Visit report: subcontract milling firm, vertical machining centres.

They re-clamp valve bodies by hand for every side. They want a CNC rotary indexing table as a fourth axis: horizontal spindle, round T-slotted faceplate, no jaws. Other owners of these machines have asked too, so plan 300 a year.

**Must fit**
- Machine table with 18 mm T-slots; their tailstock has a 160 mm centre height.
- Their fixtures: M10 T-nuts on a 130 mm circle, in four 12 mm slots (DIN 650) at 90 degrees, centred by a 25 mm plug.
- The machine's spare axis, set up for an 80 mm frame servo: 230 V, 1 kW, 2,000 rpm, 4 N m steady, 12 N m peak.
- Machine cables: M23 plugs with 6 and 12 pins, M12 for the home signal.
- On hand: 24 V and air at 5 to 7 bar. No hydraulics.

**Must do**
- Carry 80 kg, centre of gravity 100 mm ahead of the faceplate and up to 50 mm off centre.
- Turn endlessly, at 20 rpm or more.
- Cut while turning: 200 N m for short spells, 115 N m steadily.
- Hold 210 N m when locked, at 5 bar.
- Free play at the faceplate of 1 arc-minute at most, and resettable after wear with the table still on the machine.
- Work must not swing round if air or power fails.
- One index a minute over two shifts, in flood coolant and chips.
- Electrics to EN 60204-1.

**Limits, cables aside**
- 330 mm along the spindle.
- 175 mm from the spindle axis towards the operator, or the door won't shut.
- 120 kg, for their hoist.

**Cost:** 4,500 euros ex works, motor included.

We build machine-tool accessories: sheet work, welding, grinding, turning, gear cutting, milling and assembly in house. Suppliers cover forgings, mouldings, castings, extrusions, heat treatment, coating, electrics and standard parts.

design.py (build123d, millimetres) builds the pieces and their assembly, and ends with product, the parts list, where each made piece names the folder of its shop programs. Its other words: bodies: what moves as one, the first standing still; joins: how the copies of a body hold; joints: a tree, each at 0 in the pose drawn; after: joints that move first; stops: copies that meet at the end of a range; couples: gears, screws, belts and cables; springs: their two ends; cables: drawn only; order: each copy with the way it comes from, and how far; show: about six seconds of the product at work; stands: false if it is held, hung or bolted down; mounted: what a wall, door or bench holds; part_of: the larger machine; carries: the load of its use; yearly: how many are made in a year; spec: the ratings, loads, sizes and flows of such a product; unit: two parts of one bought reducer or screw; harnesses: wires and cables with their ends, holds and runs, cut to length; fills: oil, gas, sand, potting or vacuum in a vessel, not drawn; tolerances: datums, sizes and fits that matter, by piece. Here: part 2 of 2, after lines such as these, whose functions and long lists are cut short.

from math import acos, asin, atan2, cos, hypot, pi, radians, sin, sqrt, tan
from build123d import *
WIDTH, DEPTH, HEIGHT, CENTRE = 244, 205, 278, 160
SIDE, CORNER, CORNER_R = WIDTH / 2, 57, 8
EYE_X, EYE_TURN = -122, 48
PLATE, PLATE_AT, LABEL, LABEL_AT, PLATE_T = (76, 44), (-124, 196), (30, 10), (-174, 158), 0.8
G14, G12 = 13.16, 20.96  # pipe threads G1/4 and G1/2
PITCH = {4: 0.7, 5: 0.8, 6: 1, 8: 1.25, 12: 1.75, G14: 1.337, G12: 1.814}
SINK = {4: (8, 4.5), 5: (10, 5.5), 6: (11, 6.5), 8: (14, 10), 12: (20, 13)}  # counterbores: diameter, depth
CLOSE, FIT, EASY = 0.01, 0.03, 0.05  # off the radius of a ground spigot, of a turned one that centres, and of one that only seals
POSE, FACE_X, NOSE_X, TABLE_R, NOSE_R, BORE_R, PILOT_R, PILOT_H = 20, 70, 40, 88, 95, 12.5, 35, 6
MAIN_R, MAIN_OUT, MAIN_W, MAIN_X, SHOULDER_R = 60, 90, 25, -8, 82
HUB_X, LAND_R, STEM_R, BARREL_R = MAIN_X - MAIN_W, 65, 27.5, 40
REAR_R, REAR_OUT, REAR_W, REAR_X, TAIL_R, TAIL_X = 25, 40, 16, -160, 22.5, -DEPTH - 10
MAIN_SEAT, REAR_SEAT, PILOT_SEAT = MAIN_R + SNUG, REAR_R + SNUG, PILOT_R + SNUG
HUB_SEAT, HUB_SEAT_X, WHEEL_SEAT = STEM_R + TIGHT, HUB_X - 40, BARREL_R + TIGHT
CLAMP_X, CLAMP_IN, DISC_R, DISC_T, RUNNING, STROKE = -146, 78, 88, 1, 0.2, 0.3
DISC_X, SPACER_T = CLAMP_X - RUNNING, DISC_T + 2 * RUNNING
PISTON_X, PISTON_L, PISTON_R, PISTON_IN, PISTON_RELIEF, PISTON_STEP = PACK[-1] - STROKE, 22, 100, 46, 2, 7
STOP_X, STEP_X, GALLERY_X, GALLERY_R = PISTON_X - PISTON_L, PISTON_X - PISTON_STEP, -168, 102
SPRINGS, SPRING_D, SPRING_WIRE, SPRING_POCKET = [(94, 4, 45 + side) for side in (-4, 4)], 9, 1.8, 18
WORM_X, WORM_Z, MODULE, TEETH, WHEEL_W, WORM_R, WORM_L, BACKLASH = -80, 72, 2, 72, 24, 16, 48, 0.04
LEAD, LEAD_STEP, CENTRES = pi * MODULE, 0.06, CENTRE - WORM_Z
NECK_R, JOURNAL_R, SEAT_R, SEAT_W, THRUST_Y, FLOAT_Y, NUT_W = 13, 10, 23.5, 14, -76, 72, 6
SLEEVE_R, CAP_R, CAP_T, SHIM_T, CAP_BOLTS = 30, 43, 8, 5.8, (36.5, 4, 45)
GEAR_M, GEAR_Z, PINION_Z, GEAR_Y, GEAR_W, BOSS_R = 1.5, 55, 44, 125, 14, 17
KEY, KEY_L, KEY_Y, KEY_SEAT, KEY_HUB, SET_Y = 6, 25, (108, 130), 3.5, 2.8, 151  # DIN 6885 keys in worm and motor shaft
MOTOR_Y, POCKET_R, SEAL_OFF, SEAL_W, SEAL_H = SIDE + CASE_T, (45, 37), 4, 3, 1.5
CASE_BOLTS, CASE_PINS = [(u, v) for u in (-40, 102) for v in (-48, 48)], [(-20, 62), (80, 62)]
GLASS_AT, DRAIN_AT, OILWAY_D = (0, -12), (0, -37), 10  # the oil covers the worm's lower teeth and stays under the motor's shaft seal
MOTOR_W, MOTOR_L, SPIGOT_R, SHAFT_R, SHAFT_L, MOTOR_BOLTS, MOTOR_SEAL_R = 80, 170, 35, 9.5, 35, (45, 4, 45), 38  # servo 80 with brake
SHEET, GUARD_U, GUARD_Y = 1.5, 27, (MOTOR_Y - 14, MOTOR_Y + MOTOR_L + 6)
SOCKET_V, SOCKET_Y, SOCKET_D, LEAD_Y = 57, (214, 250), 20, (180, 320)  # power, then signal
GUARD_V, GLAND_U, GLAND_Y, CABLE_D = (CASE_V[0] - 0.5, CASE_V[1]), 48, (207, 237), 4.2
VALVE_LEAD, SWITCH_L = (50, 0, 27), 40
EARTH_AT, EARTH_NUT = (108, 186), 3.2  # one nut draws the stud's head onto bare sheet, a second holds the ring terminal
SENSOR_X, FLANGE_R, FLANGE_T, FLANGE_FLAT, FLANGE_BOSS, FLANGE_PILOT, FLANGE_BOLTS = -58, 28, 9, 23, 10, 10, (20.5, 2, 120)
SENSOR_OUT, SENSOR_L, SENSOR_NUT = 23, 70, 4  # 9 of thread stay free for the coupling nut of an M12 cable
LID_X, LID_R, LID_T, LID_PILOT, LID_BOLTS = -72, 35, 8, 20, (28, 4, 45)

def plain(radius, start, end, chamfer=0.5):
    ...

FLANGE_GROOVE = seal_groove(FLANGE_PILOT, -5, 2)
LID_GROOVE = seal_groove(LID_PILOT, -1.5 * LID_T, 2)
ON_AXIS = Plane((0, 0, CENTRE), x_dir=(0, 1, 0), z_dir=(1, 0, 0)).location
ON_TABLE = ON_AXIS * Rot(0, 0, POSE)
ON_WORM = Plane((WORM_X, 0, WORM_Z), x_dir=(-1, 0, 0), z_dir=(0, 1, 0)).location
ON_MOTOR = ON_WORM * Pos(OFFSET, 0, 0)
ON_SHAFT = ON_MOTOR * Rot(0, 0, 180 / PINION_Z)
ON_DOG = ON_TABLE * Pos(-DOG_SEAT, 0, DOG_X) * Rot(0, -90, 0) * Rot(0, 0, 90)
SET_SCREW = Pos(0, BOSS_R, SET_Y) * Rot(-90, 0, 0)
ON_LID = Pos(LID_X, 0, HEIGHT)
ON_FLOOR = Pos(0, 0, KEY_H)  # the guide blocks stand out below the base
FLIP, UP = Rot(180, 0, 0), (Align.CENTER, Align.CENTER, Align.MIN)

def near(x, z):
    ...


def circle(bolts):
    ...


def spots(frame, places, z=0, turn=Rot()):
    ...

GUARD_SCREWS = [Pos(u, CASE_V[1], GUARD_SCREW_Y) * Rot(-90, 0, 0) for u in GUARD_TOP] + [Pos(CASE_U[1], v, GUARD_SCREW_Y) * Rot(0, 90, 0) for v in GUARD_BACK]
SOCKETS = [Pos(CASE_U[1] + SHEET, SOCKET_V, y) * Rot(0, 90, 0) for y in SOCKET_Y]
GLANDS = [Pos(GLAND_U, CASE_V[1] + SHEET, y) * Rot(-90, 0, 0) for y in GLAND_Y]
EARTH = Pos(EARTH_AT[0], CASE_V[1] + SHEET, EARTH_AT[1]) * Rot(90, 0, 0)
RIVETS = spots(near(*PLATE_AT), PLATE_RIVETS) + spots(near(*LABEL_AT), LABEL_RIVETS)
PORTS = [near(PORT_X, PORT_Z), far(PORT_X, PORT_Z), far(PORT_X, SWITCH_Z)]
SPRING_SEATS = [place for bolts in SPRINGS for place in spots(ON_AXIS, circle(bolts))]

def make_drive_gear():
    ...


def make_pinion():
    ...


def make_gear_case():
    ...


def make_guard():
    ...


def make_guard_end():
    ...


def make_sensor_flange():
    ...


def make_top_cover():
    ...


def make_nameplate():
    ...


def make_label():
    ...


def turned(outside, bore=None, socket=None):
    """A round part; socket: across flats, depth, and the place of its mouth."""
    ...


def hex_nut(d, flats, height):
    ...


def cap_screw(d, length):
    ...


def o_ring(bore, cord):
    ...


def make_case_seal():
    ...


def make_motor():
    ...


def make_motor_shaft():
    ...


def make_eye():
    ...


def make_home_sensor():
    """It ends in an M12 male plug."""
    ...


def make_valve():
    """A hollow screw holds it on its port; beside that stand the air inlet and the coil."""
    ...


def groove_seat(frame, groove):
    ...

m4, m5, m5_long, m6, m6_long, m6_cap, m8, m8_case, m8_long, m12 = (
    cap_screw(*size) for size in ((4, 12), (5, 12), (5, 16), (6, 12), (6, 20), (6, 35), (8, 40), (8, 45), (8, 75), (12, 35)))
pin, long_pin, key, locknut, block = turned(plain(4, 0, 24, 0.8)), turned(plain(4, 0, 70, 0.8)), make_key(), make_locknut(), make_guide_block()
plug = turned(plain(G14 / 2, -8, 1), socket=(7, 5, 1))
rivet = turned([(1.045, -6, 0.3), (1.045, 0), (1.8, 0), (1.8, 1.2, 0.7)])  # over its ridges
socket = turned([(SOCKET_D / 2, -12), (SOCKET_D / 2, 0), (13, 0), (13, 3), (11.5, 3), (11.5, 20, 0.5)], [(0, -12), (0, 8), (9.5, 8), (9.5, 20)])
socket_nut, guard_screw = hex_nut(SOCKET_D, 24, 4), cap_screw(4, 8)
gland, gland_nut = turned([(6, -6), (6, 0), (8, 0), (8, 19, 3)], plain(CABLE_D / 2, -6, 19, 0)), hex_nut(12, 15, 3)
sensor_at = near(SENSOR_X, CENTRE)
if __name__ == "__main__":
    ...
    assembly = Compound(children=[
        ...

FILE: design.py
        ON_SHAFT * Pos(SHAFT_R - KEY_SEAT, 0, KEY_Y[1]) * key,  # Key-2
        ON_WORM * make_drive_gear(),  # Drive gear-1
        ON_SHAFT * make_pinion(),  # Pinion-1
        ON_SHAFT * SET_SCREW * Pos(0, 0, SHAFT_R + 8 - BOSS_R) * turned(plain(2.5, -8, 0), socket=(2.5, 3, 0)),  # Set screw-1
        ON_WORM * make_gear_case(),  # Gear case-1
        ON_WORM * Pos(0, 0, SIDE + SEAL_H / 2) * make_case_seal(),  # Case O-ring-1
        *[place * m8_case for place in spots(ON_WORM, CASE_BOLTS, MOTOR_Y - SINK[8][1])],  # Case screw
        ON_WORM * Pos(*GLASS_AT, MOTOR_Y) * turned([(G12 / 2, -8, 0.5), (G12 / 2, 0), (13.5, 0), (13.5, 7, 1)], [(7, -8), (7, 3), (0, 3), (0, 5), (8, 5), (8, 7)]),  # Sight glass-1
        *[place * plug for place in (PORTS[0], ON_WORM * Pos(*DRAIN_AT, MOTOR_Y))],  # Plug
        ON_MOTOR * Pos(0, 0, MOTOR_Y - SEAL_H / 2) * o_ring(2 * MOTOR_SEAL_R - 2, 2),  # Motor O-ring-1
        ON_MOTOR * Pos(0, 0, MOTOR_Y) * make_motor(),  # Servo motor-1
        ON_SHAFT * Pos(0, 0, MOTOR_Y) * make_motor_shaft(),  # Motor shaft-1
        *[place * m6_long for place in spots(ON_MOTOR, circle(MOTOR_BOLTS), MOTOR_Y + 8)],  # Motor screw
        ON_WORM * make_guard(),  # Guard-1
        ON_WORM * make_guard_end(),  # Guard end-1
        *[ON_WORM * place * Pos(0, 0, SHEET) * guard_screw for place in GUARD_SCREWS],  # Guard screw
        ON_WORM * SOCKETS[0] * socket,  # Power socket-1
        ON_WORM * SOCKETS[1] * socket,  # Signal socket-1
        *[ON_WORM * place * Pos(0, 0, -SHEET - 4) * socket_nut for place in SOCKETS],  # Socket nut
        *[ON_WORM * place * gland for place in GLANDS],  # Gland
        *[ON_WORM * place * Pos(0, 0, -SHEET - 3) * gland_nut for place in GLANDS],  # Gland nut
        ON_WORM * EARTH * FLIP * cap_screw(4, 16),  # Earth stud-1
        ON_WORM * EARTH * Pos(0, 0, SHEET) * hex_nut(4, 7, EARTH_NUT),  # Stud nut-1
        ON_WORM * EARTH * Pos(0, 0, SHEET + EARTH_NUT + 1) * hex_nut(4, 7, 5),  # Earth nut-1
        PORTS[1] * make_valve(),  # Clamp valve-1
        PORTS[2] * turned([(G14 / 2, -9, 0.5), (G14 / 2, 0), (11, 0), (11, SWITCH_L, 3)]),  # Pressure switch-1
        sensor_at * make_sensor_flange(),  # Sensor flange-1
        groove_seat(sensor_at, FLANGE_GROOVE) * o_ring(16.5, 2),  # Flange O-ring-1
        *[place * m4 for place in spots(sensor_at, circle(FLANGE_BOLTS), FLANGE_T - SINK[4][1])],  # Flange screw
        sensor_at * make_home_sensor(),  # Home sensor-1
        sensor_at * Pos(0, 0, FLANGE_BOSS) * turned([(10.5, 0), (10.5, SENSOR_NUT, 1.5)], plain(6, 0, SENSOR_NUT, 0)),  # Sensor nut-1
        ON_LID * make_top_cover(),  # Top cover-1
        groove_seat(ON_LID, LID_GROOVE) * o_ring(36.5, 2),  # Top O-ring-1
        *[place * m5 for place in spots(ON_LID, circle(LID_BOLTS), -SINK[5][1])],  # Top screw
        ON_LID * turned(plain(G14 / 2, -10, 0), plain(1, -10, 0, 0), (6, 5, 0)),  # Breather-1
        Pos(EYE_X, 0, HEIGHT) * Rot(0, 0, EYE_TURN) * make_eye(),  # Lifting eye-1
        near(*PLATE_AT) * make_nameplate(),  # Nameplate-1
        near(*LABEL_AT) * make_label(),  # Label-1
        *[place * Pos(0, 0, PLATE_T) * rivet for place in RIVETS],  # Drive rivet
    ])
    assembly.move(ON_FLOOR)


def bought(name, finish="steel", material=None, **more):
    return {"bought": name, "finish": finish, **({"material": material} if material else {}), **more}


def thread(d, pitch, start, end, male=True):
    return [{"male": male, "d": d, "pitch": pitch, "from": [0, 0, start], "to": [0, 0, end]}]


def xyz(place):
    return [round(v, 3) for v in (ON_FLOOR * place).position]


def copies(name, last, first=1):
    return [f"{name}-{k}" for k in range(first, last + 1)]


def put(names, way=None, travel=40, **more):
    names = [names] if isinstance(names, str) else names
    return {"put": [n if n[0] == "@" or n[-1].isdigit() else n + "-1" for n in names], **({"from": list(way), "travel": travel} if way else {}), **more}


def motor_end(k, pitch):
    return {"on": "Servo motor-1", "by": "lead", "at": xyz(ON_MOTOR * Pos(-8, MOTOR_W / 2 + 6, LEAD_Y[k])), "out": FRONT, "row": FAR, "pitch": pitch}


def socket_end(name, k, pitch):
    return {"on": f"{name} socket-1", "by": "solder", "at": xyz(ON_WORM * SOCKETS[k] * Pos(0, 0, -12)), "out": FRONT, "row": FAR, "pitch": pitch}


def in_guard(*points):
    return [xyz(ON_WORM * Pos(point)) for point in points]


def signal_cable(kind, d, cores):
    """cores: for each pin of the signal socket its net and colour, in the order of the unit's own pins."""
    return {"kind": kind, "d": d, "from": "socket", "to": "unit", "cores": [[net, str(pin), str(k), colour, 0.2] for k, (pin, (net, colour)) in enumerate(cores.items(), 1)]}


def unit_lead(unit, place, gland, cores, lengths, loop):
    """A unit's own lead is threaded through its gland and soldered to two pins of the signal socket. Its loop lets the guard come off."""
    cups = Pos(0, 0, 5.5 * (-1) ** gland) * ON_WORM * SOCKETS[1] * Pos(0, 0, -12)
    return {"name": unit, "after": "Pressure switch-1",
            "ends": {"unit": {"on": f"{unit}-1", "by": "lead", "at": xyz(place), "out": FAR},
                     "socket": {"on": "Signal socket-1", "by": "solder", "at": xyz(cups), "out": FRONT, "pins": {str(pin): xyz(Pos(0, y) * cups) for pin, y in zip(cores, (-0.8, 0.8))}}},
            "holds": {"gland": {"by": f"Gland-{gland}", "at": xyz(ON_WORM * GLANDS[gland - 1] * Pos(0, 0, 6)), "along": BELOW}},
            "runs": [["unit", lengths[0], "gland", lengths[1], *in_guard(*loop), "socket"]], "cables": [signal_cable("2x0.25 cable", CABLE_D, cores)]}


def group(name, *steps):
    return {"group": name, "steps": list(steps)}


PAINT, BLACK, NBR = "#d6d7db paint", "blackened steel", ("black rubber", "rubber NBR")
MADE = {
    "Housing": ("cast iron GJL-300", PAINT), "Guide block": ("steel C45", "steel"), "Spindle": ("alloy steel 42CrMo4", "steel"), "Faceplate": ("steel C45", "steel"),
    "Front ring": ("steel C45", BLACK), "Wheel hub": ("steel C45", "steel"), "Worm wheel": ("bronze CuSn12", "bronze"), "Dog": ("steel C45", BLACK),
    "Clamp disc": ("spring steel", "steel"), "Piston": ("steel C45", "steel"), "Rear case": ("cast iron", PAINT), "Worm": ("nitriding steel 31CrMoV9", "steel"),
    "Worm sleeve": ("steel C45", BLACK), "Worm shim": ("steel C45", "steel"), "Worm cap": ("steel C45", BLACK), "Side cover": ("cast iron", PAINT),
    "Drive gear": ("alloy steel 42CrMo4", "steel"), "Pinion": ("alloy steel 42CrMo4", "steel"), "Gear case": ("cast iron", PAINT), "Guard": ("steel DC01", PAINT),
    "Guard end": ("steel DC01", PAINT), "Sensor flange": ("steel C45", BLACK), "Top cover": ("steel C45", BLACK), "Return spring": ("spring steel", "steel"),
    "Nameplate": ("aluminium 5052-H32", "#8c8183 aluminium"), "Label": ("aluminium 5052-H32", "aluminium"), "Clamp plate": ("spring steel", "steel"), "Disc spacer": ("steel DC01", "steel"),
    "Strap pad": ("steel DC01", "steel")}
SCREWS = {"Block screw": "M6x12", "Faceplate screw": "M12x35", "Ring screw": "M6x20", "Wheel screw": "M8x75 thread lock", "Dog screw": "M5x16 thread lock",
          "Disc screw": "M6x12 thread lock", "Rear screw": "M6x20", "Cap screw": "M6x35", "Cover screw": "M8x40", "Case screw": "M8x45", "Motor screw": "M6x20 thread lock",
          "Guard screw": "M4x8 thread lock", "Flange screw": "M4x12", "Top screw": "M5x12", "Strap screw": "M5x16 thread lock"}
O_RINGS = {"Ring": "175x3", "Outer piston": "195x3", "Inner piston": "91x3", "Rear": "199x3", "Sleeve": "56.5x2", "Cap": "43.5x2", "Motor": "74x2", "Flange": "16.5x2", "Top": "36.5x2"}
BEARINGS = {"Main": "crossed roller bearing RB12025 120x180x25", "Rear": "BEARING 6010 2RS",
            "Thrust": "angular contact bearing 7204 DB P5 20x47x14, of a matched back-to-back pair with light preload", "Worm": "BEARING 6204"}
SERVO = "AC servo motor 80 frame 230 V 1 kW 4 Nm (12 Nm peak) with encoder, thermal protector, shaft seal and 24 V spring-applied brake of at least 2.8 Nm"
POWER_CORES = {"U": "brown", "V": "black", "W": "grey", "PE": "green-yellow"}
BRAKE_CORES = {5: ("BRAKE+", "red"), 6: ("BRAKE-", "blue")}
ENCODER_CORES = {1: ("+5V", "red"), 2: ("0V", "black"), 3: ("DATA+", "blue"), 4: ("DATA-", "white")}  # twisted pairs; the screen goes to the socket's shell
THERMAL_CORES = {5: ("HOT+", "orange"), 6: ("HOT-", "violet")}
VALVE_CORES, SWITCH_CORES = {9: ("VALVE+", "brown"), 10: ("VALVE-", "blue")}, {11: ("SWITCH+", "brown"), 12: ("SWITCH-", "blue")}
FRONT, BACK, FAR, NEAR, ABOVE, BELOW = (1, 0, 0), (-1, 0, 0), (0, 1, 0), (0, -1, 0), (0, 0, 1), (0, 0, -1)
DOG_WAY, KEY_WAY, SET_WAY = (list(Plane(place).z_dir) for place in (ON_DOG, ON_SHAFT * Rot(0, 90, 0), ON_SHAFT * SET_SCREW))

product = {
    "name": "CNC rotary indexing table",
    "yearly": 300,
    "part_of": "CNC milling machine",
    "pieces": {
        **{name: {"folder": name.lower().replace(" ", "_"), "material": material, "finish": finish} for name, (material, finish) in MADE.items()},
        **{name: bought(f"ISO4762 {size}", BLACK) for name, size in SCREWS.items()},
        **{f"{name} O-ring": bought(f"ORING {size}", *NBR) for name, size in O_RINGS.items()},
        **{f"{name} bearing {side}": bought(kind, "steel", "bearing steel 100Cr6") for name, kind in BEARINGS.items() for side in ("inner", "outer")},
        "Case O-ring": bought("O-ring 136x2", *NBR),
        "Front seal": bought("shaft lip seal 130x160x12", *NBR),
        "Rear seal": bought("shaft lip seal 45x62x8", *NBR),
        "Dowel": bought("ISO2338 8x24"),
        "Wheel dowel": bought("ISO2338 8x70"),
        "Set screw": bought("ISO4026 M5x8 thread lock", BLACK),
        "Key": bought("parallel key DIN 6885 A 6x6x25", "steel", "steel C45"),
        "Circlip": bought("circlip DIN 471 50x2", BLACK, "spring steel", flexible=True),
        "Locknut": bought("bearing nut KM4 M20x1 thread lock", "steel", "steel C45", threads=thread(20, 1, 0, NUT_W, False)),
        "Plug": bought("taper pipe plug DIN 906 R1/4", BLACK, "steel C45", threads=thread(G14, PITCH[G14], 0, -8)),
        "Breather": bought("flush filler plug G1/4 with seal and watertight breather membrane", "brass", "brass C360", threads=thread(G14, PITCH[G14], 0, -10)),
        "Sight glass": bought("oil sight glass G1/2 with seal", "aluminium", "aluminium 6061-T6", threads=thread(G12, PITCH[G12], 0, -8)),
        "Lifting eye": bought("lifting eye bolt JIS B 1168 M12", "zinc steel", "steel C45", threads=thread(12, PITCH[12], 0, -22)),
        "Drive rivet": bought("round head grooved pin ISO 8746 2x6", "zinc steel", "steel C45"),
        "Servo motor": bought(SERVO, "black paint", grams=4500),
        "Motor shaft": bought(SERVO, "steel", "steel C45"),
        "Power socket": bought("M23 power inlet socket 6 pins 630 V 20 A", "nickel", "brass C360", grams=50, threads=thread(SOCKET_D, 1.5, 0, -12)),
        "Signal socket": bought("M23 panel socket 12 pins 160 V 7 A", "nickel", "brass C360", grams=50, threads=thread(SOCKET_D, 1.5, 0, -12)),
        "Socket nut": bought("gland locknut M20x1.5", "nickel", "brass C360", threads=thread(SOCKET_D, 1.5, 0, 4, False)),
        "Gland": bought("cable gland M12x1.5", "nickel", "brass C360", threads=thread(12, 1.5, 0, -6)),
        "Gland nut": bought("gland locknut M12x1.5", "nickel", "brass C360", threads=thread(12, 1.5, 0, 3, False)),
        "Earth stud": bought("ISO4762 M4x16", "zinc steel"),
        "Stud nut": bought("ISO4032 M4", "zinc steel"),
        "Earth nut": bought("ISO10511 M4", "zinc steel"),
        "Clamp valve": bought("3/2 banjo solenoid valve G1/4 24 V 3 W with push-in 8 inlet and lead", "black plastic", grams=180, threads=thread(G14, PITCH[G14], 0, -9)),
        "Pressure switch": bought("pressure switch G1/4 1-10 bar 24 V with lead", "steel", grams=70, threads=thread(G14, PITCH[G14], 0, -9)),
        "Home sensor": bought("inductive sensor M12x1 24 V range 4 mm with M12 plug", "nickel", grams=30, threads=thread(12, 1, SENSOR_OUT, SENSOR_OUT - SENSOR_L)),
        "Sensor nut": bought("knurled locknut M12x1 with thread seal", "nickel", "brass C360", threads=thread(12, 1, 0, SENSOR_NUT, False))},
    "bodies": {
        "frame": ["Housing-1"],
        "table": ["Spindle-1", "Faceplate-1", "Main bearing inner-1", "Wheel hub-1", "Worm wheel-1", "Dog-1", "Dog screw-1", "Rear bearing inner-1", "Circlip-1",
                  *copies("Faceplate screw", 4), *copies("Wheel screw", 6), *copies("Wheel dowel", 2), *copies("Clamp disc", 2), *copies("Disc spacer", 2), *copies("Disc screw", 12)],
        "worm": ["Worm-1", "Worm bearing inner-1", "Key-1", "Drive gear-1", *copies("Thrust bearing inner", 2), *copies("Locknut", 2)],
        "rotor": ["Motor shaft-1", "Key-2", "Pinion-1", "Set screw-1"],
        "piston": ["Piston-1", "Outer piston O-ring-1", "Inner piston O-ring-1"]},
    "joins": [
        ["Front seal-1", "Front ring-1", "press"], ["Rear seal-1", "Rear case-1", "press"], ["Main bearing inner-1", "Spindle-1", "press"], ["Rear bearing inner-1", "Spindle-1", "press"],
        ["Wheel hub-1", "Spindle-1", "press"], ["Worm wheel-1", "Wheel hub-1", "press"], ["Guard end-1", "Guard-1", "weld"],
        *[[name, "Spindle-1", "press"] for name in copies("Wheel dowel", 2)],
        *[[name, "Housing-1", "press"] for name in copies("Dowel", 2) + copies("Drive rivet", 6)]],
    "joints": [
        {"name": "motor", "type": "hinge", "on": "frame", "moves": "rotor", "at": xyz(ON_MOTOR * Pos(0, 0, MOTOR_Y)), "axis": FAR},
        {"name": "worm", "type": "hinge", "on": "frame", "moves": "worm", "at": xyz(ON_WORM), "axis": FAR},
        {"name": "table", "type": "hinge", "on": "frame", "moves": "table", "at": xyz(ON_AXIS), "axis": FRONT},
        # The range ends at the rear plate; the piston then closes the four running gaps, 0.8 in all, as straps and webs bend
        {"name": "clamp", "type": "slide", "on": "frame", "moves": "piston", "at": xyz(ON_AXIS * Pos(0, 0, PISTON_X)), "axis": FRONT, "range": [0, STROKE]}],
    "stops": [{"joint": "clamp", "at": 0, "between": ["Piston-1", "Rear case-1"]}, {"joint": "clamp", "at": STROKE, "between": ["Piston-1", "Clamp plate-2"]}],
    "couples": [{"follows": "worm", "drive": "motor", "ratio": -PINION_Z / GEAR_Z, "between": ["Drive gear-1", "Pinion-1"]},
                {"follows": "table", "drive": "worm", "ratio": -1 / TEETH, "between": ["Worm wheel-1", "Worm-1"]}],
    "springs": [{"copy": name, "from": ["frame", xyz(place * Pos(0, 0, CLAMP_X + SPRING_POCKET))], "to": ["piston", xyz(place * Pos(0, 0, STEP_X))]}
                for name, place in zip(copies("Return spring", 8), SPRING_SEATS)],
    "order": [
        put("Housing"), put(copies("Guide block", 2), BELOW), put(copies("Block screw", 2), BELOW), put(copies("Dowel", 2), FAR),
        group("ring", put("Front ring"), put("Front seal", BACK), put("Ring O-ring", BACK)),
        # Hub and wheel go on warm; the wheel is clocked, and the dowel holes are then reamed through all three pieces
        group("spindle", put("Spindle"), put("@ring", BACK, 240), put(["Main bearing inner", "Main bearing outer"], BACK, 220), put("Wheel hub", BACK, 200), put("Worm wheel", BACK, 160),
              put(copies("Wheel dowel", 2), BACK, 210), put(copies("Wheel screw", 6), BACK, 210), put("Dog", DOG_WAY), put("Dog screw", DOG_WAY)),
        put("@spindle", FRONT, 250), put(copies("Ring screw", 8), FRONT, 60),
        group("worm", put("Worm sleeve"), put(["Thrust bearing inner-1", "Thrust bearing outer-1"], NEAR, 70), put(["Thrust bearing inner-2", "Thrust bearing outer-2"], NEAR, 70),
              put("Worm", FAR, 60), put("Locknut-1", NEAR), put("Sleeve O-ring", FAR, 290)),
        put("@worm", path=[[0, -9 * LEAD, 0], [0, -230, 0]], lead=LEAD, at=xyz(ON_WORM)),
        put("Worm shim-1", ABOVE, 50), put("Worm shim-2", BELOW, 50),  # ground to 0.01 of backlash after the run-in, where 0.04 is drawn
        group("cap", put("Worm cap"), put("Cap O-ring", FAR)), put("@cap", NEAR), put(copies("Cap screw", 4), NEAR),
        put("Side cover", NEAR), put(copies("Cover screw", 4), NEAR, 60),
        put(["Worm bearing inner", "Worm bearing outer"], FAR, 90), put("Key-1", path=[[-6, 0, 0], [0, 50, 0]]), put("Drive gear", FAR, 80), put("Locknut-2", FAR),
        group("case", put("Gear case"), put("Case O-ring", NEAR), put("Motor O-ring", FAR), put("Sight glass", FAR), put("Plug-2", FAR)),
        put("@case", FAR), put(copies("Case screw", 4), FAR, 60),
        group("servo", put(["Servo motor", "Motor shaft"]), put("Key-2", KEY_WAY), put("Pinion", NEAR), put("Set screw", SET_WAY)),
        put("@servo", FAR, 60), put(copies("Motor screw", 4), FAR, 190), put("Clamp valve", FAR), put("Pressure switch", FAR),
        group("guard", put("Guard"), put("Guard end", FAR, 190), put(["Power socket", "Signal socket"], BACK), put(copies("Socket nut", 2), FRONT, 20),
              put(copies("Gland", 2), ABOVE), put(copies("Gland nut", 2), BELOW, 20), put("Earth stud", ABOVE), put("Stud nut", BELOW, 20), put("Earth nut", BELOW, 20)),
        # The guard is wired, and its earth nut tightened, while it lies beside the motor; it is bedded in sealant, but for the drain slit below
        put("@guard", FAR, 190), put(copies("Guard screw", 2), ABOVE), put(copies("Guard screw", 4, 3), BACK),
        *[put(name, BACK, 90) for name in ("Clamp disc-1", "Disc spacer-1", copies("Strap pad", 4), "Clamp plate-1", "Clamp disc-2", "Disc spacer-2", copies("Disc screw", 12),
                                           copies("Strap pad", 8, 5), "Clamp plate-2", copies("Strap screw", 8), copies("Return spring", 8))],
        put(["Rear bearing inner", "Rear bearing outer"], BACK, 70), put("Circlip", BACK, 60),
        group("piston", put("Piston"), put(["Outer piston O-ring", "Inner piston O-ring"], BACK)), put("@piston", BACK, 90),
        group("rear", put("Rear case"), put("Rear O-ring", FRONT, 50), put("Rear seal", BACK)), put("@rear", BACK, 80), put(copies("Rear screw", 8), BACK),
        put("Plug-1", NEAR),
        group("flange", put("Sensor flange"), put("Flange O-ring", FAR)), put("@flange", NEAR), put(copies("Flange screw", 2), NEAR), put("Home sensor", NEAR, 80), put("Sensor nut", NEAR),
        group("lid", put("Top cover"), put("Top O-ring", BELOW)), put("@lid", ABOVE), put(copies("Top screw", 4), ABOVE), put("Breather", ABOVE), put("Lifting eye", ABOVE),
        put(["Nameplate", "Label"], NEAR), put(copies("Drive rivet", 6), NEAR), put("Faceplate", FRONT), put(copies("Faceplate screw", 4), FRONT, 60)],
    "harnesses": [
        {"name": "Power", "after": "Pressure switch-1",
         "ends": {"socket": socket_end("Power", 0, 2.6), "motor": motor_end(0, 2.6),
                  "earth": {"on": "Earth stud-1", "by": "ring M4", "at": xyz(ON_WORM * EARTH * Pos(0, 0, SHEET + EARTH_NUT)), "out": FRONT, "row": BELOW}},
         "runs": [{"via": ["socket", 240, "motor"], "cover": "sleeve"}, ["socket", 100, "earth"]],
         "wires": [*[[net, f"socket.{pin}", f"motor.{pin}", f"AWG18 silicone {colour}", 4.5] for pin, (net, colour) in enumerate(POWER_CORES.items(), 1)],
                   *[[net, f"socket.{pin}", f"motor.{pin}", f"AWG22 silicone {colour}", 0.5] for pin, (net, colour) in BRAKE_CORES.items()],
                   ["PE", "socket.4", "earth.1", "AWG18 silicone green-yellow"]]},
        {"name": "Encoder", "after": "Pressure switch-1", "ends": {"socket": socket_end("Signal", 1, 1.4), "unit": motor_end(1, 1.6)},
         "runs": [["unit", 190, *in_guard((50, 45, 316), (36, 44, 300), (33, 44, 276), (36, 44, 252), (54, 44, 234), (85, 53, 245)), "socket"]], "cables": [signal_cable("2x2x0.14 screened cable", 3.8, ENCODER_CORES)],
         "wires": [[net, f"socket.{pin}", f"unit.{pin}", f"AWG26 silicone {colour}", 0.2] for pin, (net, colour) in THERMAL_CORES.items()]},
        unit_lead("Clamp valve", PORTS[1] * Pos(VALVE_LEAD), 1, VALVE_CORES, (95, 255), [(42, 47, 235), (46, 52, 300), (75, 60, 308), (88, 56, 265)]),
        unit_lead("Pressure switch", PORTS[2] * Pos(0, 0, SWITCH_L), 2, SWITCH_CORES, (130, 245), [(38, 56, 215), (38, 62, 182), (82, 65, 190), (80, 65, 250)])],
    "tolerances": {
        "Housing": {"datums": [[-100, 60, 0], [HUB_X / 2, MAIN_OUT, CENTRE], [HUB_X, MAIN_OUT - 4, CENTRE]], "features": [
            {"at": [HUB_X / 2, MAIN_OUT, CENTRE], "size": "H6", "position": 0.05}, {"at": [CLAMP_X - 10, PISTON_R, CENTRE], "size": "H8", "ra": 0.8},
            {"at": [CLAMP_X, CLAMP_IN + 5, CENTRE], "place": 0.03},
            *[{"at": [WORM_X, y, WORM_Z + r], "size": "H6", "position": 0.03} for r, y in ((SLEEVE_R, -100), (SEAT_R, 100))]]},
        "Spindle": {"datums": [[MAIN_SEAT, 0, HUB_X + 10], [MAIN_R + 2.5, 0, MAIN_X]], "features": [
            *[{"at": [r, 0, z], "size": "js5", "position": 0.015, "ra": 0.4} for r, z in ((MAIN_SEAT, HUB_X + 10), (REAR_SEAT, REAR_X - 8), (HUB_SEAT, HUB_X - 20), (PILOT_SEAT, NOSE_X + 4))],
            {"at": [TABLE_R - 10, 0, NOSE_X], "place": 0.01}]},
        "Faceplate": {"datums": [[60, 20, NOSE_X], [PILOT_R, 0, NOSE_X + 3]], "features": [
            {"at": [PILOT_R, 0, NOSE_X + 3], "size": "H6"}, {"at": [BORE_R, 0, FACE_X - 8], "size": "H7", "position": 0.01}, {"at": [50, 50, FACE_X], "place": 0.01}]},
        "Wheel hub": {"datums": [[0, 62, HUB_X], [STEM_R, 0, HUB_X - 20]], "features": [
            {"at": [0, 38.5, DISC_X], "place": 0.03}, {"at": [STEM_R, 0, HUB_X - 20], "size": "H6"}, {"at": [0, WHEEL_SEAT, WORM_X], "size": "js5", "position": 0.01}]},
        "Worm wheel": {"features": [{"at": [BARREL_R, 0, WORM_X], "size": "H6"}]},
        "Worm": {"features": [{"at": [-JOURNAL_R, 0, y], "size": "js5", "position": 0.015, "ra": 0.4} for y in (THRUST_Y - SEAT_W, FLOAT_Y + SEAT_W / 2)]},
        "Worm sleeve": {"features": [{"at": [SEAT_R, 0, THRUST_Y - SEAT_W], "size": "H6"}, {"at": [SLEEVE_R - CLOSE, 0, THRUST_Y - SEAT_W], "size": "h5", "position": 0.01}]},
        "Rear case": {"features": [{"at": [REAR_OUT, 0, REAR_X - 8], "size": "H6"}]},
        "together": [["Worm wheel", "Wheel hub"], ["Wheel hub", "Spindle"], ["Worm wheel", "Spindle"]]},
    "show": [{"move": {"motor": 8100}, "seconds": 2}, {"move": {"clamp": STROKE}, "seconds": 0.5}, {"move": {"clamp": 0}, "seconds": 0.5}, {"move": {"motor": 16200}, "seconds": 2},
             {"move": {"clamp": STROKE}, "seconds": 0.5}, {"move": {"clamp": 0}, "seconds": 0.5}],
    "stands": False,
    "mounted": ["Housing-1"],
    "carries": [{"on": ["Faceplate-1"], "newtons": 1000}],
    "fills": [{"in": "Housing-1", "of": "mineral oil", "litres": 0.6}],
    "spec": {
        "grams": 106000, "volts": 230, "watts": 1000, "rpm": 2000,
        "mates": [["Faceplate-1", "T-slot 12", xyz(ON_TABLE * Pos(TABLE_R - 15, 0, FACE_X)), FRONT], ["Gear case-1", "servo 80 input"],
                  ["Housing-1", "G1/4 port", xyz(PORTS[0]), NEAR], ["Home sensor-1", "M12 male"]],
        "work": [{"drive": "motor", "by": "motor", "out": "table", "travel": 4, "newtons": 225000, "rated": 12000},  # the most that the drive is rated for, on the servo's peak
                 {"drive": "motor", "by": "motor", "out": "table", "travel": 4, "newtons": 130000, "rated": 4000},  # without end, on its steady torque
                 {"drive": "clamp", "by": "fluid", "out": "clamp", "travel": STROKE, "newtons": 11000, "rated": 0.5 * pi * (PISTON_R ** 2 - PISTON_IN ** 2)}],
        "loads": [{"joint": "table", "newton_metres": 225}, {"in": "Rear case-1", "bar": 7}, {"on": "Lifting eye-1", "newtons": 1100, "way": ABOVE}],
        "flows": [{"of": "air", "bar": 5, "in": xyz(PORTS[1] * Pos(0, 0, -5)), "out": xyz(ON_AXIS * Pos(0, 75, STOP_X - 1)), "bore": 4}]},
}
